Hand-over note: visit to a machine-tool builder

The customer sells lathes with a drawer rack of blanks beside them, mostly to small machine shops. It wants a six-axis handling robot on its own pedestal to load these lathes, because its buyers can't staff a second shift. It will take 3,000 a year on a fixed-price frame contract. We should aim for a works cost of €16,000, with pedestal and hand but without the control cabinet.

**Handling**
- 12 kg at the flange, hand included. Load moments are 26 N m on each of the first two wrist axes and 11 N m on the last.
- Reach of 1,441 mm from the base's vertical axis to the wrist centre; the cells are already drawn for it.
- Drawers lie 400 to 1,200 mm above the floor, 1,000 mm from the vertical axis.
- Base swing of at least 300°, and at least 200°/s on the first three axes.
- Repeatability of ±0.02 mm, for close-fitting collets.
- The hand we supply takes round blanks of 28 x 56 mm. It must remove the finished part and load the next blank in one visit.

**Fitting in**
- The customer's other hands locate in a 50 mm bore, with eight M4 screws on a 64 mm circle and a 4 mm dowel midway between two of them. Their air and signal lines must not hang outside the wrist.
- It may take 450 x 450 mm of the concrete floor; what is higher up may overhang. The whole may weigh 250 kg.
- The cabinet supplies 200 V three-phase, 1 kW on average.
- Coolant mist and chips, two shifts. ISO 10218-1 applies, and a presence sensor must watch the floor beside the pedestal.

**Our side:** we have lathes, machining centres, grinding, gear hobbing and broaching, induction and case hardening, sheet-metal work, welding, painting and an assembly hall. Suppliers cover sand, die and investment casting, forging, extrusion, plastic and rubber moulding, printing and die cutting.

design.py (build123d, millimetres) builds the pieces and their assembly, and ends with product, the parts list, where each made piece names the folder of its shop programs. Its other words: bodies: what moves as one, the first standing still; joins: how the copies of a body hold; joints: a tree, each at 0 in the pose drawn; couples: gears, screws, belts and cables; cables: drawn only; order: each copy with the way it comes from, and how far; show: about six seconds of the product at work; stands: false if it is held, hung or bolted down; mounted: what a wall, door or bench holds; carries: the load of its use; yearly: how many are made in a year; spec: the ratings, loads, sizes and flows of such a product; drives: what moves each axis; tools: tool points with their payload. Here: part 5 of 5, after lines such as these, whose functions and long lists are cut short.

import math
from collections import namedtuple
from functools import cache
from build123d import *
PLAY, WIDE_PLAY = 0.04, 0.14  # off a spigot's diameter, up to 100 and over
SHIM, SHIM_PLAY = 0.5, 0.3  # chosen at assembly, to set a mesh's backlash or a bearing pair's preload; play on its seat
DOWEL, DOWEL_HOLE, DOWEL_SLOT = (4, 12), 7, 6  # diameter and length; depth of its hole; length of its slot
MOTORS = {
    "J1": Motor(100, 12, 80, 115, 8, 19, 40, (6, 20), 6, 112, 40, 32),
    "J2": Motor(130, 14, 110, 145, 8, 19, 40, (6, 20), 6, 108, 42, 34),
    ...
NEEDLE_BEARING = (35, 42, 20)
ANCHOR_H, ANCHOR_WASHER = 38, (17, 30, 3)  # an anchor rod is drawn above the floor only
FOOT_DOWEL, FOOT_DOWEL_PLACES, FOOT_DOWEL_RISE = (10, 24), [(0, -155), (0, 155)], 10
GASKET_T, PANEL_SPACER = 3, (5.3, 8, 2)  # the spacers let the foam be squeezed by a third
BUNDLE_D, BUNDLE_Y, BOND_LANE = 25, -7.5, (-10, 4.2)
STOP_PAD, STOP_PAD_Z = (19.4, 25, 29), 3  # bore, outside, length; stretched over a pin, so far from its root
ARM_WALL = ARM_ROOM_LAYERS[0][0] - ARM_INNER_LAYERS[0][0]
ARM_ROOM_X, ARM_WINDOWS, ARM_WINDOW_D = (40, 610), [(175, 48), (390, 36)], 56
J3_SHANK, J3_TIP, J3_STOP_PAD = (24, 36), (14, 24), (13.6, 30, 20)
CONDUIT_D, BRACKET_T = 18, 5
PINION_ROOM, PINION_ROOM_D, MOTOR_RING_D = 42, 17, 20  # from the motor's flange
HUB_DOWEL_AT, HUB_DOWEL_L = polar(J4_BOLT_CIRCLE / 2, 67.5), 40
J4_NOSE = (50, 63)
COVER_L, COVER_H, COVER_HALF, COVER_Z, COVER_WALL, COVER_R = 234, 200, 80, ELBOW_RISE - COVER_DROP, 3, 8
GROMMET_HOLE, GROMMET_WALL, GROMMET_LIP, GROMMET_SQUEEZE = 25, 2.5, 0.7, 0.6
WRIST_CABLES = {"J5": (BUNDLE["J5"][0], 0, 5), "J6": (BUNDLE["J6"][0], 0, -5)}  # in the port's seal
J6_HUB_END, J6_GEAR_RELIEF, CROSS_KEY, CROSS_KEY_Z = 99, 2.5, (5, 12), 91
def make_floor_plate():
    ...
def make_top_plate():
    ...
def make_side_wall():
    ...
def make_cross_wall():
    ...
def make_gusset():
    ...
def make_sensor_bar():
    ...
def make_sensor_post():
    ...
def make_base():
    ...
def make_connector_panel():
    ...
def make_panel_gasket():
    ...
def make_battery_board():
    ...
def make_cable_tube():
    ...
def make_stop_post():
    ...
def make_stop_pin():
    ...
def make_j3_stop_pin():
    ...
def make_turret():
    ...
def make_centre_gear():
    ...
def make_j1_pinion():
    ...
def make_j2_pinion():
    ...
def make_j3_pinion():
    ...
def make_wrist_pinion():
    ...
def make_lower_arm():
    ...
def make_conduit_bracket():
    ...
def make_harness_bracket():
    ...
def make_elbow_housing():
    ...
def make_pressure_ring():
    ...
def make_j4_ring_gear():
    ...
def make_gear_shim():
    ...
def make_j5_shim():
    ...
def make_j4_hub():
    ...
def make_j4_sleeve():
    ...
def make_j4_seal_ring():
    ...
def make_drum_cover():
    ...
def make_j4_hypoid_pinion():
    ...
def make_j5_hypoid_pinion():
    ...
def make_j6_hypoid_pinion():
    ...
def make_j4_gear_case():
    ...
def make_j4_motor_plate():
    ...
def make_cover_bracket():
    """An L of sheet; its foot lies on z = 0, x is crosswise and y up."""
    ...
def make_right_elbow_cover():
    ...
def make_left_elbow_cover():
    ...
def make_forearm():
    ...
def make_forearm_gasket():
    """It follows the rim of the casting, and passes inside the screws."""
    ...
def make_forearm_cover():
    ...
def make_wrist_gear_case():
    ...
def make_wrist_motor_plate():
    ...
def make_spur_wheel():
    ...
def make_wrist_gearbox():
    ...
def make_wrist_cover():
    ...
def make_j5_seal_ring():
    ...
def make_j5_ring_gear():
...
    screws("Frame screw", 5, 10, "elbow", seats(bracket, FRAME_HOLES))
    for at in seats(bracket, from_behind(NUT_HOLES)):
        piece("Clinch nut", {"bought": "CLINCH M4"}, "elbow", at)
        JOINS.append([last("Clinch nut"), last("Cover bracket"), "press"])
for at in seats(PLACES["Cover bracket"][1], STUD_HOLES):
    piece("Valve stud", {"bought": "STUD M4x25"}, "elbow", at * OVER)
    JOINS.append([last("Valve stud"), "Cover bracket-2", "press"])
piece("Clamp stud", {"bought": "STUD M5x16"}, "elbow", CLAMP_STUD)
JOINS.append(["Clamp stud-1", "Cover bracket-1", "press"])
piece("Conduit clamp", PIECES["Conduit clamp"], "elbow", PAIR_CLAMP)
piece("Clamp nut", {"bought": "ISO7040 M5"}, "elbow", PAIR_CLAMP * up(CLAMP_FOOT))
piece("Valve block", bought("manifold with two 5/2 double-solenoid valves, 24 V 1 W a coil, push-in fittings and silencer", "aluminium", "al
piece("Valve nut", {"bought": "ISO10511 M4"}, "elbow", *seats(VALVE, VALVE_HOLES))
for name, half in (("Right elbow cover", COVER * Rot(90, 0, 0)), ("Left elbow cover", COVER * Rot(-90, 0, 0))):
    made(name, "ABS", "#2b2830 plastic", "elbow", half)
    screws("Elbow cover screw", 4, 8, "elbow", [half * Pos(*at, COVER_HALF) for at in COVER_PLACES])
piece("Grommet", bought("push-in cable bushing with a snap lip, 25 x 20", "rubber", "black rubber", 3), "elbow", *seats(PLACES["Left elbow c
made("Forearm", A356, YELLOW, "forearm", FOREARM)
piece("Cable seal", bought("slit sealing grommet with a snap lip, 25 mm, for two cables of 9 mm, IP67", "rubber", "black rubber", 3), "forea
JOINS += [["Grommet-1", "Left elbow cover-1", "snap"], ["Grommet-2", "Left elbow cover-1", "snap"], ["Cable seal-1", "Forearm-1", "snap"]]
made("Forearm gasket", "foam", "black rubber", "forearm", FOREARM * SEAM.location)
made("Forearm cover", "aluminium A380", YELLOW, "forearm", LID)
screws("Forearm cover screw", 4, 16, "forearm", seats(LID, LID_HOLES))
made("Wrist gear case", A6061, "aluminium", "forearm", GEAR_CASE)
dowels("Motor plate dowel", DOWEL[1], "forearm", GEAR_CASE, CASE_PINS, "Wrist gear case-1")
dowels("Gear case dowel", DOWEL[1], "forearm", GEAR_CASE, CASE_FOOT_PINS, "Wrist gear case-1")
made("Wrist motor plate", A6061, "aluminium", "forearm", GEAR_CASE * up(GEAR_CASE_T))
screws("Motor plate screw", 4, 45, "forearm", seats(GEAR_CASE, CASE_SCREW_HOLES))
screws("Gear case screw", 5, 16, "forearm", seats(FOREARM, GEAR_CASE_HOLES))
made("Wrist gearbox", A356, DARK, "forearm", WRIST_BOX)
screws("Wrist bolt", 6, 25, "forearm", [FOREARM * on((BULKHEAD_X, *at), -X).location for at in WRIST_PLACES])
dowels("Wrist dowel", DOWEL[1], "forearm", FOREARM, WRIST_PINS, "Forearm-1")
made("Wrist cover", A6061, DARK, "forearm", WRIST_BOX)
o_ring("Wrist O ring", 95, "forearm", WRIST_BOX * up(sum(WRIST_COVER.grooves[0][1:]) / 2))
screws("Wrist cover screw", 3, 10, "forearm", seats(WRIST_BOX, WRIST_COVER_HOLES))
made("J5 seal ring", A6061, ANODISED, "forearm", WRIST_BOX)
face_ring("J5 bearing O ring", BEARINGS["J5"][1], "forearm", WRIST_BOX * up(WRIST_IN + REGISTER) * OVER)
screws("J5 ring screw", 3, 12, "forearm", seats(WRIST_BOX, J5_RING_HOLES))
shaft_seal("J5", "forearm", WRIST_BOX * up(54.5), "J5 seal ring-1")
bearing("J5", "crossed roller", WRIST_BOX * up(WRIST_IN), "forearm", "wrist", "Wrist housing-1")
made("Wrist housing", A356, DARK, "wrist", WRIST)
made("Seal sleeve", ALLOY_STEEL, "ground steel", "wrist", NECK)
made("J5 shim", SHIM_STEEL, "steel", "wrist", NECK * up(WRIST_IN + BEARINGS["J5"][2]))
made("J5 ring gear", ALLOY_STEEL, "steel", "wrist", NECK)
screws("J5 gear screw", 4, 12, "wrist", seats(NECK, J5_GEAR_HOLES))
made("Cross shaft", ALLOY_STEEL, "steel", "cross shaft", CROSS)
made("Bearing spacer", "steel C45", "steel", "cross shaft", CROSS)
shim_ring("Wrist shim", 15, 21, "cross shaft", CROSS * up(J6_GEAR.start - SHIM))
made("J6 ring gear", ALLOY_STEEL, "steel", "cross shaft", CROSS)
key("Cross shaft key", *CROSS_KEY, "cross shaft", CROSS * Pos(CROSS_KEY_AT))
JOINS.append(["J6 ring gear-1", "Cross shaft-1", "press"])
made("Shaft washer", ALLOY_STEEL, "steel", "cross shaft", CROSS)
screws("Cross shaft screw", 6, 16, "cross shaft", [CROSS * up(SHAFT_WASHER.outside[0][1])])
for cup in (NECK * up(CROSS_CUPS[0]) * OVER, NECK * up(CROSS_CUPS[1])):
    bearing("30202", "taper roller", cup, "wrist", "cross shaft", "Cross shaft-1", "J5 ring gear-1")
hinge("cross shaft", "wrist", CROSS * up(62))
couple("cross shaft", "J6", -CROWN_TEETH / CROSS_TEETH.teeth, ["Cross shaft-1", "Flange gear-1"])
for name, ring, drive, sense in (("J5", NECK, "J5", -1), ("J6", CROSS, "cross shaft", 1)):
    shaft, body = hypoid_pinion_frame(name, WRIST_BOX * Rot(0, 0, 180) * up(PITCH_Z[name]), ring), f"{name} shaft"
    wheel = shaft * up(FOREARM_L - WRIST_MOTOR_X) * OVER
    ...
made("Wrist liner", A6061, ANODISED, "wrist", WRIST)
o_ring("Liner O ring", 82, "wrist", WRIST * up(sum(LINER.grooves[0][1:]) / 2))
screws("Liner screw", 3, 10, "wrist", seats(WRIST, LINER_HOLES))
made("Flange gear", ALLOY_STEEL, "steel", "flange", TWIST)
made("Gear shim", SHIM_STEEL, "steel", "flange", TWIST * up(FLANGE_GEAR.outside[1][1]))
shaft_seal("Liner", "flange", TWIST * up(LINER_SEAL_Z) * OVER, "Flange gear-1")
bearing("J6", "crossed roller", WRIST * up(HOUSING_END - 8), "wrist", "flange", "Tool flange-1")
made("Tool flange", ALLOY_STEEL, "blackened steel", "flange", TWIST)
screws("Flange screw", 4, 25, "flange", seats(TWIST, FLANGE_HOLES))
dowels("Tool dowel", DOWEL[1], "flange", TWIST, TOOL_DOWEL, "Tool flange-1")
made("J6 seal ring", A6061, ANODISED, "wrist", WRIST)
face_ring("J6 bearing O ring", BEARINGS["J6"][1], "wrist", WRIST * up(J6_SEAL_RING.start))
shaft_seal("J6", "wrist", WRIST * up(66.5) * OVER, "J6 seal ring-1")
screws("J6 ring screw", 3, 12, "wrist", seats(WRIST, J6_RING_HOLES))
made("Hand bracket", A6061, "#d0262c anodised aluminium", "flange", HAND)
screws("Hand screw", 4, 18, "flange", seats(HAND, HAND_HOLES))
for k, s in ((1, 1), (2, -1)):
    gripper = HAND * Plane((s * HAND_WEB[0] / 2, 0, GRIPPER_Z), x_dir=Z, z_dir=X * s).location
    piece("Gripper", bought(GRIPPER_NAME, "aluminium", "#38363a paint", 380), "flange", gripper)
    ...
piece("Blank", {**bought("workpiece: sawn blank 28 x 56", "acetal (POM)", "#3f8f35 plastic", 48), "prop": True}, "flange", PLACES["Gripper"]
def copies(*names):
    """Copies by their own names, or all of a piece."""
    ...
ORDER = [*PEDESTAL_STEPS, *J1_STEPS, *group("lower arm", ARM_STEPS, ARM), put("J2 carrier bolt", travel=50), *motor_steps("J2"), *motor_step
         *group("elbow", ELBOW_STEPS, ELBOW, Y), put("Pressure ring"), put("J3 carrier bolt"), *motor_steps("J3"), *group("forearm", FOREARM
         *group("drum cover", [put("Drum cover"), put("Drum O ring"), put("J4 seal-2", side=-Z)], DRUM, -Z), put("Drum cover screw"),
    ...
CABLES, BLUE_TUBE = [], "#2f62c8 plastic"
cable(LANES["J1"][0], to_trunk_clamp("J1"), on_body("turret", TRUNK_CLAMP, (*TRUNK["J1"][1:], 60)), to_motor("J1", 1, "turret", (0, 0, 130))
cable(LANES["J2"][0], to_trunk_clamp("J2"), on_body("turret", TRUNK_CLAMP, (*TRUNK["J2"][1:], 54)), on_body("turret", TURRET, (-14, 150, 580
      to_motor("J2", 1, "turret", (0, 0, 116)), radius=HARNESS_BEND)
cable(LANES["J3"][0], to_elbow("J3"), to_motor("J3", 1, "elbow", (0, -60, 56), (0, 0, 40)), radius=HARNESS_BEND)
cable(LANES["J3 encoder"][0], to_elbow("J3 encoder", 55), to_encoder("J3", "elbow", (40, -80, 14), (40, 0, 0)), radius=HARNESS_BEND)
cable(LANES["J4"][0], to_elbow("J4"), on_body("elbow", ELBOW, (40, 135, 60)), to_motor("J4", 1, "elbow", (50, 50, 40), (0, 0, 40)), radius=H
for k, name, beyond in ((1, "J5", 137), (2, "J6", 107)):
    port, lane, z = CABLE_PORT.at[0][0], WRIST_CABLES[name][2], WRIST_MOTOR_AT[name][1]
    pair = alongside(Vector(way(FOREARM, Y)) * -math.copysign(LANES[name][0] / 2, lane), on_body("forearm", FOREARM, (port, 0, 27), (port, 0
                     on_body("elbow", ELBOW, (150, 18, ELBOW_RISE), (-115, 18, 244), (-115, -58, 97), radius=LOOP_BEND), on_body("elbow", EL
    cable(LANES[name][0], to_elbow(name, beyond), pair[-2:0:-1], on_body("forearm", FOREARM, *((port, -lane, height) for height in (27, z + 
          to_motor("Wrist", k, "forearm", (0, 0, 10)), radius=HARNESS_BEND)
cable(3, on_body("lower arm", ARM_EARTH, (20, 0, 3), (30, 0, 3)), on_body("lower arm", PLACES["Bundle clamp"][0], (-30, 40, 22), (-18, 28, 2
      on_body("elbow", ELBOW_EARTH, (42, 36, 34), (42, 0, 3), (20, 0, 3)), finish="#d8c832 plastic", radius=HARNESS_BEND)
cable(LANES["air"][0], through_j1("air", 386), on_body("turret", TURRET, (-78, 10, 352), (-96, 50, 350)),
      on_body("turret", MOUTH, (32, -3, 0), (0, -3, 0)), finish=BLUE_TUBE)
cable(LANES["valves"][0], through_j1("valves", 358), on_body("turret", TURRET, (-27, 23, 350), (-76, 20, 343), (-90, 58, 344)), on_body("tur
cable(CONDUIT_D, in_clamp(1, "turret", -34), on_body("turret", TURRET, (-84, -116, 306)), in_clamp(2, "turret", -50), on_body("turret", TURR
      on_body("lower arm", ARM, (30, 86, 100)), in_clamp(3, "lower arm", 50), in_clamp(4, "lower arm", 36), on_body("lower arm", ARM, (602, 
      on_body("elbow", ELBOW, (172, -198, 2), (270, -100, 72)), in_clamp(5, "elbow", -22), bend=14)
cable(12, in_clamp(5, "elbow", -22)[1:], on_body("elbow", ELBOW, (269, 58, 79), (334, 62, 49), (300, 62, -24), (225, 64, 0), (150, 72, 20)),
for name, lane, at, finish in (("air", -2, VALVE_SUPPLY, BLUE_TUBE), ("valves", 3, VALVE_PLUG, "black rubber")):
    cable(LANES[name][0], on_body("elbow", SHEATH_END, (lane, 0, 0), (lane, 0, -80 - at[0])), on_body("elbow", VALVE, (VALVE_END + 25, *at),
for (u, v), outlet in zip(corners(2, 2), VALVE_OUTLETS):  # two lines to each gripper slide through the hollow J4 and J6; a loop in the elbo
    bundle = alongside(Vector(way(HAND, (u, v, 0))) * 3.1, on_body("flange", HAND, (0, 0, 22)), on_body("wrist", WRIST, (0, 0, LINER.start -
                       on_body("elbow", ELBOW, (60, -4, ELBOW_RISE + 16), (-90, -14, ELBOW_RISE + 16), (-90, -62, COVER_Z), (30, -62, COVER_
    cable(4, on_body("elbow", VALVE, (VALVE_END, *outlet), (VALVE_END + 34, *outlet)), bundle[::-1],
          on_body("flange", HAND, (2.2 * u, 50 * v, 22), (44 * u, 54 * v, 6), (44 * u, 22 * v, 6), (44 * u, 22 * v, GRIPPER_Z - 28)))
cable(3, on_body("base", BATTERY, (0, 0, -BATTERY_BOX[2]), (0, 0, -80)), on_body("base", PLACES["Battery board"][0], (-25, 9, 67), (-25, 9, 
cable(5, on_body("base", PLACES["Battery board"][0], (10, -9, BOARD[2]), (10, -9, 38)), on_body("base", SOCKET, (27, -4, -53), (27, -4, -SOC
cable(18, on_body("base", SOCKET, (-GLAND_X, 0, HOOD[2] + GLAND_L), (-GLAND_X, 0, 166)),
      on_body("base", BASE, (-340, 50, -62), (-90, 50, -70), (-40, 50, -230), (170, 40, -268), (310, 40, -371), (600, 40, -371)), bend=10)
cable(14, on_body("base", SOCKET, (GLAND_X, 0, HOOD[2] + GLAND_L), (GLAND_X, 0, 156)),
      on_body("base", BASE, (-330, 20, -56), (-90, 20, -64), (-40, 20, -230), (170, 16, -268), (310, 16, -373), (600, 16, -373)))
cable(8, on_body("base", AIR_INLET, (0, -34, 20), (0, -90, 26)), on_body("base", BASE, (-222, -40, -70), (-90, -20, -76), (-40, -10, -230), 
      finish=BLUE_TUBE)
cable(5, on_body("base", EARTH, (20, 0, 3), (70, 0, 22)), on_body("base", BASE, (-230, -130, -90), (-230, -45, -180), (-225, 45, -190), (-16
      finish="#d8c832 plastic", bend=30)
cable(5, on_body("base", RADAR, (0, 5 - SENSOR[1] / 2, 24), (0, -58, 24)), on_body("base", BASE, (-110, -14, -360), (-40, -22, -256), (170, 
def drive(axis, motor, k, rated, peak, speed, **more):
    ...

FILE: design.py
# axis  motor N m  ratio  efficiency  gives  limited by                      load at full reach
#  J1     6       103.4    0.80       496    reducer, 490 and 1225             0
#  J2     8       120      0.80       768    reducer, 600 and 1500           563
#  J3     3.5     106.7    0.80       299    reducer, 245 and 612            206
#  J4     1.27     70.6    0.62        55    peak: the hypoid's flanks        26
#  J5     0.95     63.8    0.60        36    peak: the hypoid's flanks        26, and 5.5 from J6
#  J6     0.95     41.6    0.56        22    peak: the face gear's teeth      11
# The wrist's efficiencies are the hypoid mesh's at a friction of 0.1 (0.69, 0.66, 0.65), less the other gears, the bearings and the seals.
DRIVES = [drive("J1", "J1", 1, 490, 1225, 260), drive("J2", "J2", 1, 600, 1500, 240), drive("J3", "J3", 1, 245, 612, 260),
          drive("J4", "J4", 1, 55, 80, 430), drive("J5", "Wrist", 1, 36, 65, 450), drive("J6", "Wrist", 2, 22, 33, 720, **{"with": "J5"}),
          *({"joint": f"jaw {k}{side}", "by": [f"Gripper-{k}", f"Jaw-{2 * k - n}"], "rated": 200, "peak": 200, "speed": 150} for k in (1, 2) for side, n in (("a", 1), ("b", 0)))]

# From the inlet of each bath to its outlet; the air's way lies in the tubes above.
FLOWS = [{"of": lubricant, "bar": 0.2, "in": point(PLACES["Sealing ring"][inlet - 1], 0, 0, -10.5), "out": point(PLACES["Sealing ring"][outlet - 1], 0, 0, -10.5)}
         for lubricant, inlet, outlet in (("grease", 1, 2), ("grease", 3, 4), ("grease", 6, 5), ("oil", 7, 8), ("oil", 10, 11))]

if __name__ == "__main__":
    assembly = Compound(children=[
        PLACES["Floor plate"][0] * make_floor_plate(),  # Floor plate-1
        *[at * make_anchor_rod() for at in PLACES["Anchor rod"]],  # Anchor rod
        *[at * make_ring(*ANCHOR_WASHER) for at in PLACES["Anchor washer"]],  # Anchor washer
        *[at * make_nut(16, 24, 14.8) for at in PLACES["Anchor nut"]],  # Anchor nut
        *[at * make_side_wall() for at in PLACES["Side wall"]],  # Side wall
        *[at * make_cross_wall() for at in PLACES["Cross wall"]],  # Cross wall
        *[at * make_gusset() for at in PLACES["Gusset"]],  # Gusset
        PLACES["Top plate"][0] * make_top_plate(),  # Top plate-1
        PLACES["Sensor bar"][0] * make_sensor_bar(),  # Sensor bar-1
        PLACES["Sensor post"][0] * make_sensor_post(),  # Sensor post-1
        *[at * make_screw(6, 16) for at in PLACES["Post screw"]],  # Post screw
        PLACES["Radar"][0] * make_radar(),  # Radar-1
        PLACES["Radar shell"][0] * make_radar_shell(),  # Radar shell-1
        *[at * make_screw(5, 8) for at in PLACES["Radar screw"]],  # Radar screw
        PLACES["Base"][0] * make_base(),  # Base-1
        *[at * make_screw(16, 40) for at in PLACES["Foot bolt"]],  # Foot bolt
        *[at * make_ring(0, *FOOT_DOWEL) for at in PLACES["Foot dowel"]],  # Foot dowel
        *[at * make_stop_post() for at in PLACES["Stop post"]],  # Stop post
        PLACES["Panel gasket"][0] * make_panel_gasket(),  # Panel gasket-1
        *[at * make_ring(*PANEL_SPACER) for at in PLACES["Panel spacer"]],  # Panel spacer
        PLACES["Connector panel"][0] * make_connector_panel(),  # Connector panel-1
        *[at * make_screw(5, 16) for at in PLACES["Panel screw"]],  # Panel screw
        PLACES["Harness socket"][0] * make_harness_socket(),  # Harness socket-1
        PLACES["Harness plug"][0] * make_harness_plug(),  # Harness plug-1
        *[at * make_screw(4, 10) for at in PLACES["Socket screw"]],  # Socket screw
        PLACES["Air inlet"][0] * make_air_inlet(),  # Air inlet-1
        PLACES["Inlet nut"][0] * make_inlet_nut(),  # Inlet nut-1
        *[at * make_earth_terminal() for at in PLACES["Earth terminal"]],  # Earth terminal
        *[at * make_screw(5, 6) for at in PLACES["Earth screw"]],  # Earth screw
        PLACES["Battery box"][0] * make_battery_box(),  # Battery box-1
        *[at * make_screw(3, 8) for at in PLACES["Battery screw"]],  # Battery screw
        *[at * make_standoff() for at in PLACES["Standoff"]],  # Standoff
        PLACES["Battery board"][0] * make_battery_board(),  # Battery board-1
        *[at * make_screw(3, 6) for at in PLACES["Board screw"]],  # Board screw
        PLACES["Cable tube"][0] * make_cable_tube(),  # Cable tube-1
        PLACES["Harness bracket"][0] * make_harness_bracket(),  # Harness bracket-1
        *[at * make_screw(6, 14) for at in PLACES["Harness bracket screw"]],  # Harness bracket screw
        PLACES["Harness clamp"][0] * make_harness_clamp(),  # Harness clamp-1
        *[at * make_screw(5, 50) for at in PLACES["Harness clamp screw"]],  # Harness clamp screw
        PLACES["Tube bush"][0] * make_tube_bush(),  # Tube bush-1
        PLACES["J1 reducer case"][0] * make_reducer_case("J1"),  # J1 reducer case-1
        *[at * make_main_bearing("J1") for at in PLACES["J1 main bearing"]],  # J1 main bearing
        PLACES["J1 reducer carrier"][0] * make_reducer_carrier("J1"),  # J1 reducer carrier-1
        *[at * make_crank("J1") for at in PLACES["J1 crankshaft"]],  # J1 crankshaft
        PLACES["J1 first disc"][0] * make_disc("J1", 1),  # J1 first disc-1
        PLACES["J1 second disc"][0] * make_disc("J1", -1),  # J1 second disc-1
        PLACES["J1 case O ring"][0] * make_o_ring(179.5),  # J1 case O ring-1
        PLACES["J1 carrier O ring"][0] * make_o_ring(149.5),  # J1 carrier O ring-1
        PLACES["J1 reducer input"][0] * make_j1_input(),  # J1 reducer input-1
        PLACES["Centre gear"][0] * make_centre_gear(),  # Centre gear-1
        *[at * make_screw(4, 12) for at in PLACES["Centre gear screw"]],  # Centre gear screw
        PLACES["Turret"][0] * make_turret(),  # Turret-1
        PLACES["6812 bearing outer ring"][0] * make_bearing_ring("6812", False),  # 6812 bearing outer ring-1
        PLACES["6812 bearing inner ring"][0] * make_bearing_ring("6812", True),  # 6812 bearing inner ring-1
        PLACES["J1 seal"][0] * make_shaft_seal("J1"),  # J1 seal-1
        *[at * make_screw(10, 60) for at in PLACES["J1 carrier bolt"]],  # J1 carrier bolt
        *[at * make_screw(6, 60) for at in PLACES["J1 case bolt"]],  # J1 case bolt
        PLACES["J1 stator"][0] * make_stator("J1"),  # J1 stator-1
        PLACES["J1 brake"][0] * make_brake("J1"),  # J1 brake-1
        PLACES["J1 encoder"][0] * make_encoder("J1"),  # J1 encoder-1
        PLACES["J1 motor plug"][0] * make_motor_plug("J1"),  # J1 motor plug-1

        PLACES["J1 rotor"][0] * make_rotor("J1"),  # J1 rotor-1
        PLACES["J1 key"][0] * make_key(*MOTORS["J1"].key),  # J1 key-1
        PLACES["J1 pinion"][0] * make_j1_pinion(),  # J1 pinion-1
        PLACES["J1 pinion bolt"][0] * make_screw(6, 40),  # J1 pinion bolt-1
        *[at * make_screw(8, 25) for at in PLACES["J1 motor bolt"]],  # J1 motor bolt
        PLACES["J1 motor O ring"][0] * make_o_ring(80),  # J1 motor O ring-1
        PLACES["Needle bearing"][0] * make_ring(NEEDLE_BEARING[0] + PLAY, *NEEDLE_BEARING[1:]),  # Needle bearing-1
        PLACES["Eye bolt"][0] * make_eye_bolt(),  # Eye bolt-1
        PLACES["Lower arm"][0] * make_lower_arm(),  # Lower arm-1
        *[at * make_grommet(ARM_WINDOW_D, ARM_WALL, blind=True) for at in PLACES["Arm grommet"]],  # Arm grommet
        PLACES["Elbow housing"][0] * make_elbow_housing(),  # Elbow housing-1
        PLACES["J2 reducer case"][0] * make_reducer_case("J2"),  # J2 reducer case-1
        *[at * make_main_bearing("J2") for at in PLACES["J2 main bearing"]],  # J2 main bearing
        PLACES["J2 reducer carrier"][0] * make_reducer_carrier("J2"),  # J2 reducer carrier-1
        *[at * make_crank("J2") for at in PLACES["J2 crankshaft"]],  # J2 crankshaft
        PLACES["J2 first disc"][0] * make_disc("J2", 1),  # J2 first disc-1
        PLACES["J2 second disc"][0] * make_disc("J2", -1),  # J2 second disc-1
        PLACES["J2 case O ring"][0] * make_o_ring(156.5),  # J2 case O ring-1
        PLACES["J2 carrier O ring"][0] * make_o_ring(117.5),  # J2 carrier O ring-1
        *[at * make_screw(6, 35) for at in PLACES["J2 case bolt"]],  # J2 case bolt
        *[at * make_screw(10, 25) for at in PLACES["J2 carrier bolt"]],  # J2 carrier bolt
        PLACES["J2 stator"][0] * make_stator("J2"),  # J2 stator-1
        PLACES["J2 brake"][0] * make_brake("J2"),  # J2 brake-1
        PLACES["J2 encoder"][0] * make_encoder("J2"),  # J2 encoder-1
        PLACES["J2 motor plug"][0] * make_motor_plug("J2"),  # J2 motor plug-1
        PLACES["J2 rotor"][0] * make_rotor("J2"),  # J2 rotor-1
        PLACES["J2 key"][0] * make_key(*MOTORS["J2"].key),  # J2 key-1
        PLACES["J2 pinion"][0] * make_j2_pinion(),  # J2 pinion-1
        PLACES["J2 pinion bolt"][0] * make_screw(6, 80),  # J2 pinion bolt-1
        *[at * make_screw(8, 25) for at in PLACES["J2 motor bolt"]],  # J2 motor bolt
        PLACES["J2 motor O ring"][0] * make_o_ring(110),  # J2 motor O ring-1
        PLACES["J3 reducer case"][0] * make_reducer_case("J3"),  # J3 reducer case-1
        *[at * make_main_bearing("J3") for at in PLACES["J3 main bearing"]],  # J3 main bearing
        PLACES["J3 reducer carrier"][0] * make_reducer_carrier("J3"),  # J3 reducer carrier-1
        *[at * make_crank("J3") for at in PLACES["J3 crankshaft"]],  # J3 crankshaft
        PLACES["J3 first disc"][0] * make_disc("J3", 1),  # J3 first disc-1
        PLACES["J3 second disc"][0] * make_disc("J3", -1),  # J3 second disc-1
        PLACES["J3 case O ring"][0] * make_o_ring(110.5),  # J3 case O ring-1
        PLACES["J3 carrier O ring"][0] * make_o_ring(83.5),  # J3 carrier O ring-1
        *[at * make_screw(5, 35) for at in PLACES["J3 case bolt"]],  # J3 case bolt
        PLACES["Pressure ring"][0] * make_pressure_ring(),  # Pressure ring-1
        *[at * make_screw(8, 30) for at in PLACES["J3 carrier bolt"]],  # J3 carrier bolt
        PLACES["J3 stator"][0] * make_stator("J3"),  # J3 stator-1
        PLACES["J3 brake"][0] * make_brake("J3"),  # J3 brake-1
        PLACES["J3 encoder"][0] * make_encoder("J3"),  # J3 encoder-1
        PLACES["J3 motor plug"][0] * make_motor_plug("J3"),  # J3 motor plug-1
        PLACES["J3 rotor"][0] * make_rotor("J3"),  # J3 rotor-1
        PLACES["J3 key"][0] * make_key(*MOTORS["J3"].key),  # J3 key-1
        PLACES["J3 pinion"][0] * make_j3_pinion(),  # J3 pinion-1
        PLACES["J3 pinion bolt"][0] * make_screw(5, 80),  # J3 pinion bolt-1
        *[at * make_screw(6, 20) for at in PLACES["J3 motor bolt"]],  # J3 motor bolt
        PLACES["J3 motor O ring"][0] * make_o_ring(80),  # J3 motor O ring-1
        *[at * make_stop_pin() for at in PLACES["Stop pin"]],  # Stop pin
        *[at * make_ring(*STOP_PAD) for at in PLACES["Stop pad"]],  # Stop pad
        *[at * make_j3_stop_pin() for at in PLACES["J3 stop pin"]],  # J3 stop pin
        *[at * make_ring(*J3_STOP_PAD) for at in PLACES["J3 stop pad"]],  # J3 stop pad
        *[at * make_ring(8.2, 11.9, 1) for at in PLACES["Sealing ring"]],  # Sealing ring
        *[at * make_sealing_bolt() for at in PLACES["Sealing bolt"]],  # Sealing bolt
        *[at * make_conduit_bracket() for at in PLACES["Conduit bracket"]],  # Conduit bracket
        *[at * make_screw(6, 14) for at in PLACES["Bracket screw"]],  # Bracket screw
        *[at * make_conduit_clamp(CONDUIT_D) for at in PLACES["Conduit clamp"]],  # Conduit clamp
        *[at * make_conduit_clamp(BUNDLE_D) for at in PLACES["Bundle clamp"]],  # Bundle clamp
        *[at * make_screw(5, 10) for at in PLACES["Clamp screw"]],  # Clamp screw
        *[at * make_screw(5, 12) for at in PLACES["Long clamp screw"]],  # Long clamp screw
        PLACES["J4 ring gear"][0] * make_j4_ring_gear(),  # J4 ring gear-1
        *[at * make_gear_shim() for at in PLACES["Gear shim"]],  # Gear shim
        PLACES["J4 hub"][0] * make_j4_hub(),  # J4 hub-1
        *[at * make_screw(4, 30) for at in PLACES["J4 hub screw"]],  # J4 hub screw
        PLACES["Hub dowel"][0] * make_ring(0, DOWEL[0], HUB_DOWEL_L),  # Hub dowel-1
        PLACES["J4 sleeve"][0] * make_j4_sleeve(),  # J4 sleeve-1
        *[at * make_screw(5, 90) for at in PLACES["J4 bolt"]],  # J4 bolt
        PLACES["J4 bearing outer ring"][0] * make_bearing_ring("J4", False),  # J4 bearing outer ring-1
        PLACES["J4 bearing inner ring"][0] * make_bearing_ring("J4", True),  # J4 bearing inner ring-1
        PLACES["J4 seal ring"][0] * make_j4_seal_ring(),  # J4 seal ring-1
        PLACES["J4 bearing O ring"][0] * make_o_ring(100),  # J4 bearing O ring-1
        *[at * make_screw(4, 16) for at in PLACES["J4 ring screw"]],  # J4 ring screw
        *[at * make_shaft_seal("J4") for at in PLACES["J4 seal"]],  # J4 seal
        PLACES["Drum cover"][0] * make_drum_cover(),  # Drum cover-1
        PLACES["Drum O ring"][0] * make_o_ring(197.5),  # Drum O ring-1
        *[at * make_screw(5, 20) for at in PLACES["Drum cover screw"]],  # Drum cover screw
        PLACES["J4 gear case"][0] * make_j4_gear_case(),  # J4 gear case-1
        *[at * make_ring(0, *DOWEL) for at in PLACES["J4 case dowel"]],  # J4 case dowel
        PLACES["J4 case O ring"][0] * make_o_ring(J4_NOSE[0]),  # J4 case O ring-1
        PLACES["J4 motor plate"][0] * make_j4_motor_plate(),  # J4 motor plate-1
        *[at * make_screw(5, 55) for at in PLACES["J4 case screw"]],  # J4 case screw
        PLACES["J4 hypoid pinion"][0] * make_j4_hypoid_pinion(),  # J4 hypoid pinion-1
        PLACES["32004 bearing outer ring"][0] * make_taper_ring("32004", False),  # 32004 bearing outer ring-1
        PLACES["32004 bearing inner ring"][0] * make_taper_ring("32004", True),  # 32004 bearing inner ring-1
        *[at * make_taper_ring("30202", False) for at in PLACES["30202 bearing outer ring"]],  # 30202 bearing outer ring
        *[at * make_taper_ring("30202", True) for at in PLACES["30202 bearing inner ring"]],  # 30202 bearing inner ring
        *[at * make_taper_ring("30203", False) for at in PLACES["30203 bearing outer ring"]],  # 30203 bearing outer ring
        *[at * make_taper_ring("30203", True) for at in PLACES["30203 bearing inner ring"]],  # 30203 bearing inner ring
        *[at * make_cup_shim("30202") for at in PLACES["30202 cup shim"]],  # 30202 cup shim
        PLACES["30203 cup shim"][0] * make_cup_shim("30203"),  # 30203 cup shim-1
        PLACES["J4 stator"][0] * make_stator("J4"),  # J4 stator-1
        PLACES["J4 brake"][0] * make_brake("J4"),  # J4 brake-1
        PLACES["J4 encoder"][0] * make_encoder("J4"),  # J4 encoder-1
        PLACES["J4 motor plug"][0] * make_motor_plug("J4"),  # J4 motor plug-1
        PLACES["J4 rotor"][0] * make_rotor("J4"),  # J4 rotor-1
        *[at * make_key(*MOTORS["Wrist"].key) for at in PLACES["Wrist key"]],  # Wrist key
        *[at * make_wrist_pinion() for at in PLACES["Wrist pinion"]],  # Wrist pinion
        *[at * make_screw(3, 25) for at in PLACES["Wrist pinion bolt"]],  # Wrist pinion bolt
        *[at * make_screw(4, 14) for at in PLACES["J4 motor bolt"]],  # J4 motor bolt
        *[at * make_o_ring(MOTOR_RING_D) for at in PLACES["Wrist motor O ring"]],  # Wrist motor O ring
        *[at * make_cover_bracket() for at in PLACES["Cover bracket"]],  # Cover bracket
        *[at * make_screw(5, 10) for at in PLACES["Frame screw"]],  # Frame screw
        *[at * make_clinch_nut() for at in PLACES["Clinch nut"]],  # Clinch nut
        *[at * make_ring(0, 4, 25) for at in PLACES["Valve stud"]],  # Valve stud
        PLACES["Valve block"][0] * make_valve_block(),  # Valve block-1
        *[at * make_nut(4, 7, 3.2, 1.8) for at in PLACES["Valve nut"]],  # Valve nut
        PLACES["Clamp stud"][0] * make_ring(0, 5, 16),  # Clamp stud-1
        PLACES["Clamp nut"][0] * make_nut(5, 8, 4.7, 1.5),  # Clamp nut-1
        PLACES["Right elbow cover"][0] * make_right_elbow_cover(),  # Right elbow cover-1
        *[at * make_screw(4, 8) for at in PLACES["Elbow cover screw"]],  # Elbow cover screw
        PLACES["Left elbow cover"][0] * make_left_elbow_cover(),  # Left elbow cover-1
        *[at * make_grommet(GROMMET_HOLE, COVER_WALL) for at in PLACES["Grommet"]],  # Grommet
        PLACES["Forearm"][0] * make_forearm(),  # Forearm-1
        PLACES["Cable seal"][0] * make_grommet(GROMMET_HOLE, COVER_WALL, *WRIST_CABLES.values()),  # Cable seal-1
        PLACES["Forearm gasket"][0] * make_forearm_gasket(),  # Forearm gasket-1
        PLACES["Forearm cover"][0] * make_forearm_cover(),  # Forearm cover-1
        *[at * make_screw(4, 16) for at in PLACES["Forearm cover screw"]],  # Forearm cover screw
        PLACES["Wrist gear case"][0] * make_wrist_gear_case(),  # Wrist gear case-1
        PLACES["Wrist motor plate"][0] * make_wrist_motor_plate(),  # Wrist motor plate-1
        *[at * make_ring(0, *DOWEL) for at in PLACES["Motor plate dowel"]],  # Motor plate dowel
        *[at * make_ring(0, *DOWEL) for at in PLACES["Gear case dowel"]],  # Gear case dowel
        *[at * make_screw(4, 45) for at in PLACES["Motor plate screw"]],  # Motor plate screw
        *[at * make_screw(5, 16) for at in PLACES["Gear case screw"]],  # Gear case screw
        PLACES["Wrist gearbox"][0] * make_wrist_gearbox(),  # Wrist gearbox-1
        *[at * make_screw(6, 25) for at in PLACES["Wrist bolt"]],  # Wrist bolt
        *[at * make_ring(0, *DOWEL) for at in PLACES["Wrist dowel"]],  # Wrist dowel
        PLACES["Wrist cover"][0] * make_wrist_cover(),  # Wrist cover-1
        PLACES["Wrist O ring"][0] * make_o_ring(92.5),  # Wrist O ring-1
        *[at * make_screw(3, 10) for at in PLACES["Wrist cover screw"]],  # Wrist cover screw
        PLACES["J5 seal ring"][0] * make_j5_seal_ring(),  # J5 seal ring-1
        PLACES["J5 bearing O ring"][0] * make_o_ring(90),  # J5 bearing O ring-1
        *[at * make_screw(3, 12) for at in PLACES["J5 ring screw"]],  # J5 ring screw
        PLACES["J5 seal"][0] * make_shaft_seal("J5"),  # J5 seal-1
        PLACES["J5 bearing outer ring"][0] * make_bearing_ring("J5", False),  # J5 bearing outer ring-1
        PLACES["J5 bearing inner ring"][0] * make_bearing_ring("J5", True),  # J5 bearing inner ring-1
        PLACES["Wrist housing"][0] * make_wrist_housing(),  # Wrist housing-1
        PLACES["Seal sleeve"][0] * make_seal_sleeve(),  # Seal sleeve-1
        PLACES["J5 shim"][0] * make_j5_shim(),  # J5 shim-1
        PLACES["J5 ring gear"][0] * make_j5_ring_gear(),  # J5 ring gear-1
        *[at * make_screw(4, 12) for at in PLACES["J5 gear screw"]],  # J5 gear screw
        PLACES["Cross shaft"][0] * make_cross_shaft(),  # Cross shaft-1
        PLACES["Bearing spacer"][0] * make_bearing_spacer(),  # Bearing spacer-1
        *[at * make_ring(15.1, 21, SHIM) for at in PLACES["Wrist shim"]],  # Wrist shim
        PLACES["J6 ring gear"][0] * make_j6_ring_gear(),  # J6 ring gear-1
        PLACES["Cross shaft key"][0] * make_key(*CROSS_KEY),  # Cross shaft key-1
        PLACES["Shaft washer"][0] * make_shaft_washer(),  # Shaft washer-1
        PLACES["Cross shaft screw"][0] * make_screw(6, 16),  # Cross shaft screw-1
        PLACES["J5 hypoid pinion"][0] * make_j5_hypoid_pinion(),  # J5 hypoid pinion-1
        *[at * make_coupling() for at in PLACES["Coupling"]],  # Coupling
        *[at * make_screw(4, 12) for at in PLACES["Coupling screw"]],  # Coupling screw
        *[at * make_spur_wheel() for at in PLACES["Spur wheel"]],  # Spur wheel
        PLACES["J5 pinion O ring"][0] * make_o_ring(40),  # J5 pinion O ring-1
        PLACES["J6 pinion O ring"][0] * make_o_ring(35),  # J6 pinion O ring-1
        *[at * make_bearing_ring("6802", False) for at in PLACES["6802 bearing outer ring"]],  # 6802 bearing outer ring
        *[at * make_bearing_ring("6802", True) for at in PLACES["6802 bearing inner ring"]],  # 6802 bearing inner ring
        *[at * make_shaft_seal("Wheel") for at in PLACES["Wheel seal"]],  # Wheel seal
        *[at * make_shaft_seal("Pinion") for at in PLACES["Pinion seal"]],  # Pinion seal
        *[at * make_stator("Wrist") for at in PLACES["Wrist stator"]],  # Wrist stator
        *[at * make_brake("Wrist") for at in PLACES["Wrist brake"]],  # Wrist brake
        *[at * make_encoder("Wrist") for at in PLACES["Wrist encoder"]],  # Wrist encoder
        *[at * make_motor_plug("Wrist") for at in PLACES["Wrist motor plug"]],  # Wrist motor plug
        *[at * make_rotor("Wrist") for at in PLACES["Wrist rotor"]],  # Wrist rotor
        *[at * make_screw(4, 12) for at in PLACES["Wrist motor bolt"]],  # Wrist motor bolt
        PLACES["J6 hypoid pinion"][0] * make_j6_hypoid_pinion(),  # J6 hypoid pinion-1
        PLACES["Wrist liner"][0] * make_wrist_liner(),  # Wrist liner-1
        PLACES["Liner O ring"][0] * make_o_ring(79.5),  # Liner O ring-1
        *[at * make_screw(3, 10) for at in PLACES["Liner screw"]],  # Liner screw
        PLACES["Flange gear"][0] * make_flange_gear(),  # Flange gear-1
        PLACES["Liner seal"][0] * make_shaft_seal("Liner"),  # Liner seal-1
        PLACES["J6 bearing outer ring"][0] * make_bearing_ring("J6", False),  # J6 bearing outer ring-1
        PLACES["J6 bearing inner ring"][0] * make_bearing_ring("J6", True),  # J6 bearing inner ring-1
        PLACES["Tool flange"][0] * make_tool_flange(),  # Tool flange-1
        *[at * make_screw(4, 25) for at in PLACES["Flange screw"]],  # Flange screw
        PLACES["Tool dowel"][0] * make_ring(0, *DOWEL),  # Tool dowel-1
        PLACES["J6 seal ring"][0] * make_j6_seal_ring(),  # J6 seal ring-1
        PLACES["J6 bearing O ring"][0] * make_o_ring(86),  # J6 bearing O ring-1
        PLACES["J6 seal"][0] * make_shaft_seal("J6"),  # J6 seal-1
        *[at * make_screw(3, 12) for at in PLACES["J6 ring screw"]],  # J6 ring screw
        PLACES["Hand bracket"][0] * make_hand_bracket(),  # Hand bracket-1
        *[at * make_screw(4, 18) for at in PLACES["Hand screw"]],  # Hand screw
        *[at * make_gripper() for at in PLACES["Gripper"]],  # Gripper
        *[at * make_screw(5, 45) for at in PLACES["Gripper screw"]],  # Gripper screw
        *[at * make_jaw() for at in PLACES["Jaw"]],  # Jaw
        *[at * make_finger() for at in PLACES["Finger"]],  # Finger
        *[at * make_screw(4, 14) for at in PLACES["Finger screw"]],  # Finger screw
        PLACES["Blank"][0] * make_blank(),  # Blank-1
    ])

product = {
    "name": "Six-axis handling robot, 12 kg, 1441 mm, on a pedestal",
    "yearly": 3000,
    "pieces": PIECES,
    "bodies": BODIES,
    "joins": JOINS,
    "joints": JOINTS,
    "couples": COUPLES,
    "drives": DRIVES,
    "tools": [{"on": "Tool flange-1", "at": point(HAND), "payload_kg": 12}],
    "cables": CABLES,
    "order": ORDER,
    "show": [{"move": {"J1": -25, "J2": 62, "J3": -38, "J5": -24, "jaw 2a": 4, "jaw 2b": 4}, "seconds": 1.2},
             {"move": {"jaw 2a": -2, "jaw 2b": -2}, "seconds": 0.3},
             {"move": {"J2": 35, "J3": -45, "J4": 90, "J5": -60, "J6": 180}, "seconds": 1.1},
             {"move": {"J2": 62, "J3": -38, "J4": 0, "J5": -24}, "seconds": 1},
             {"move": {"J1": 150, "J2": 30, "J3": -15, "J5": -15, "J6": 0}, "seconds": 1.4},
             {"move": {"jaw 2a": 4, "jaw 2b": 4}, "seconds": 0.3},
             {"move": {"J1": 0, "J2": 0, "J3": 0, "J5": 0, "jaw 2a": 0, "jaw 2b": 0}, "seconds": 1.2}],
    "carries": [{"on": ["Tool flange-1"], "newtons": 118}],
    "stands": False,
    "mounted": copies("Floor plate", "Anchor rod"),
    "spec": {"grams": 145000 + 71000 + 1500,
             "volts": 200, "watts": 1000, "flows": FLOWS,
             "loads": [{"joint": axis, "newton_metres": moment} for axis, moment in (("J4", 26), ("J5", 26), ("J6", 11))]},
}
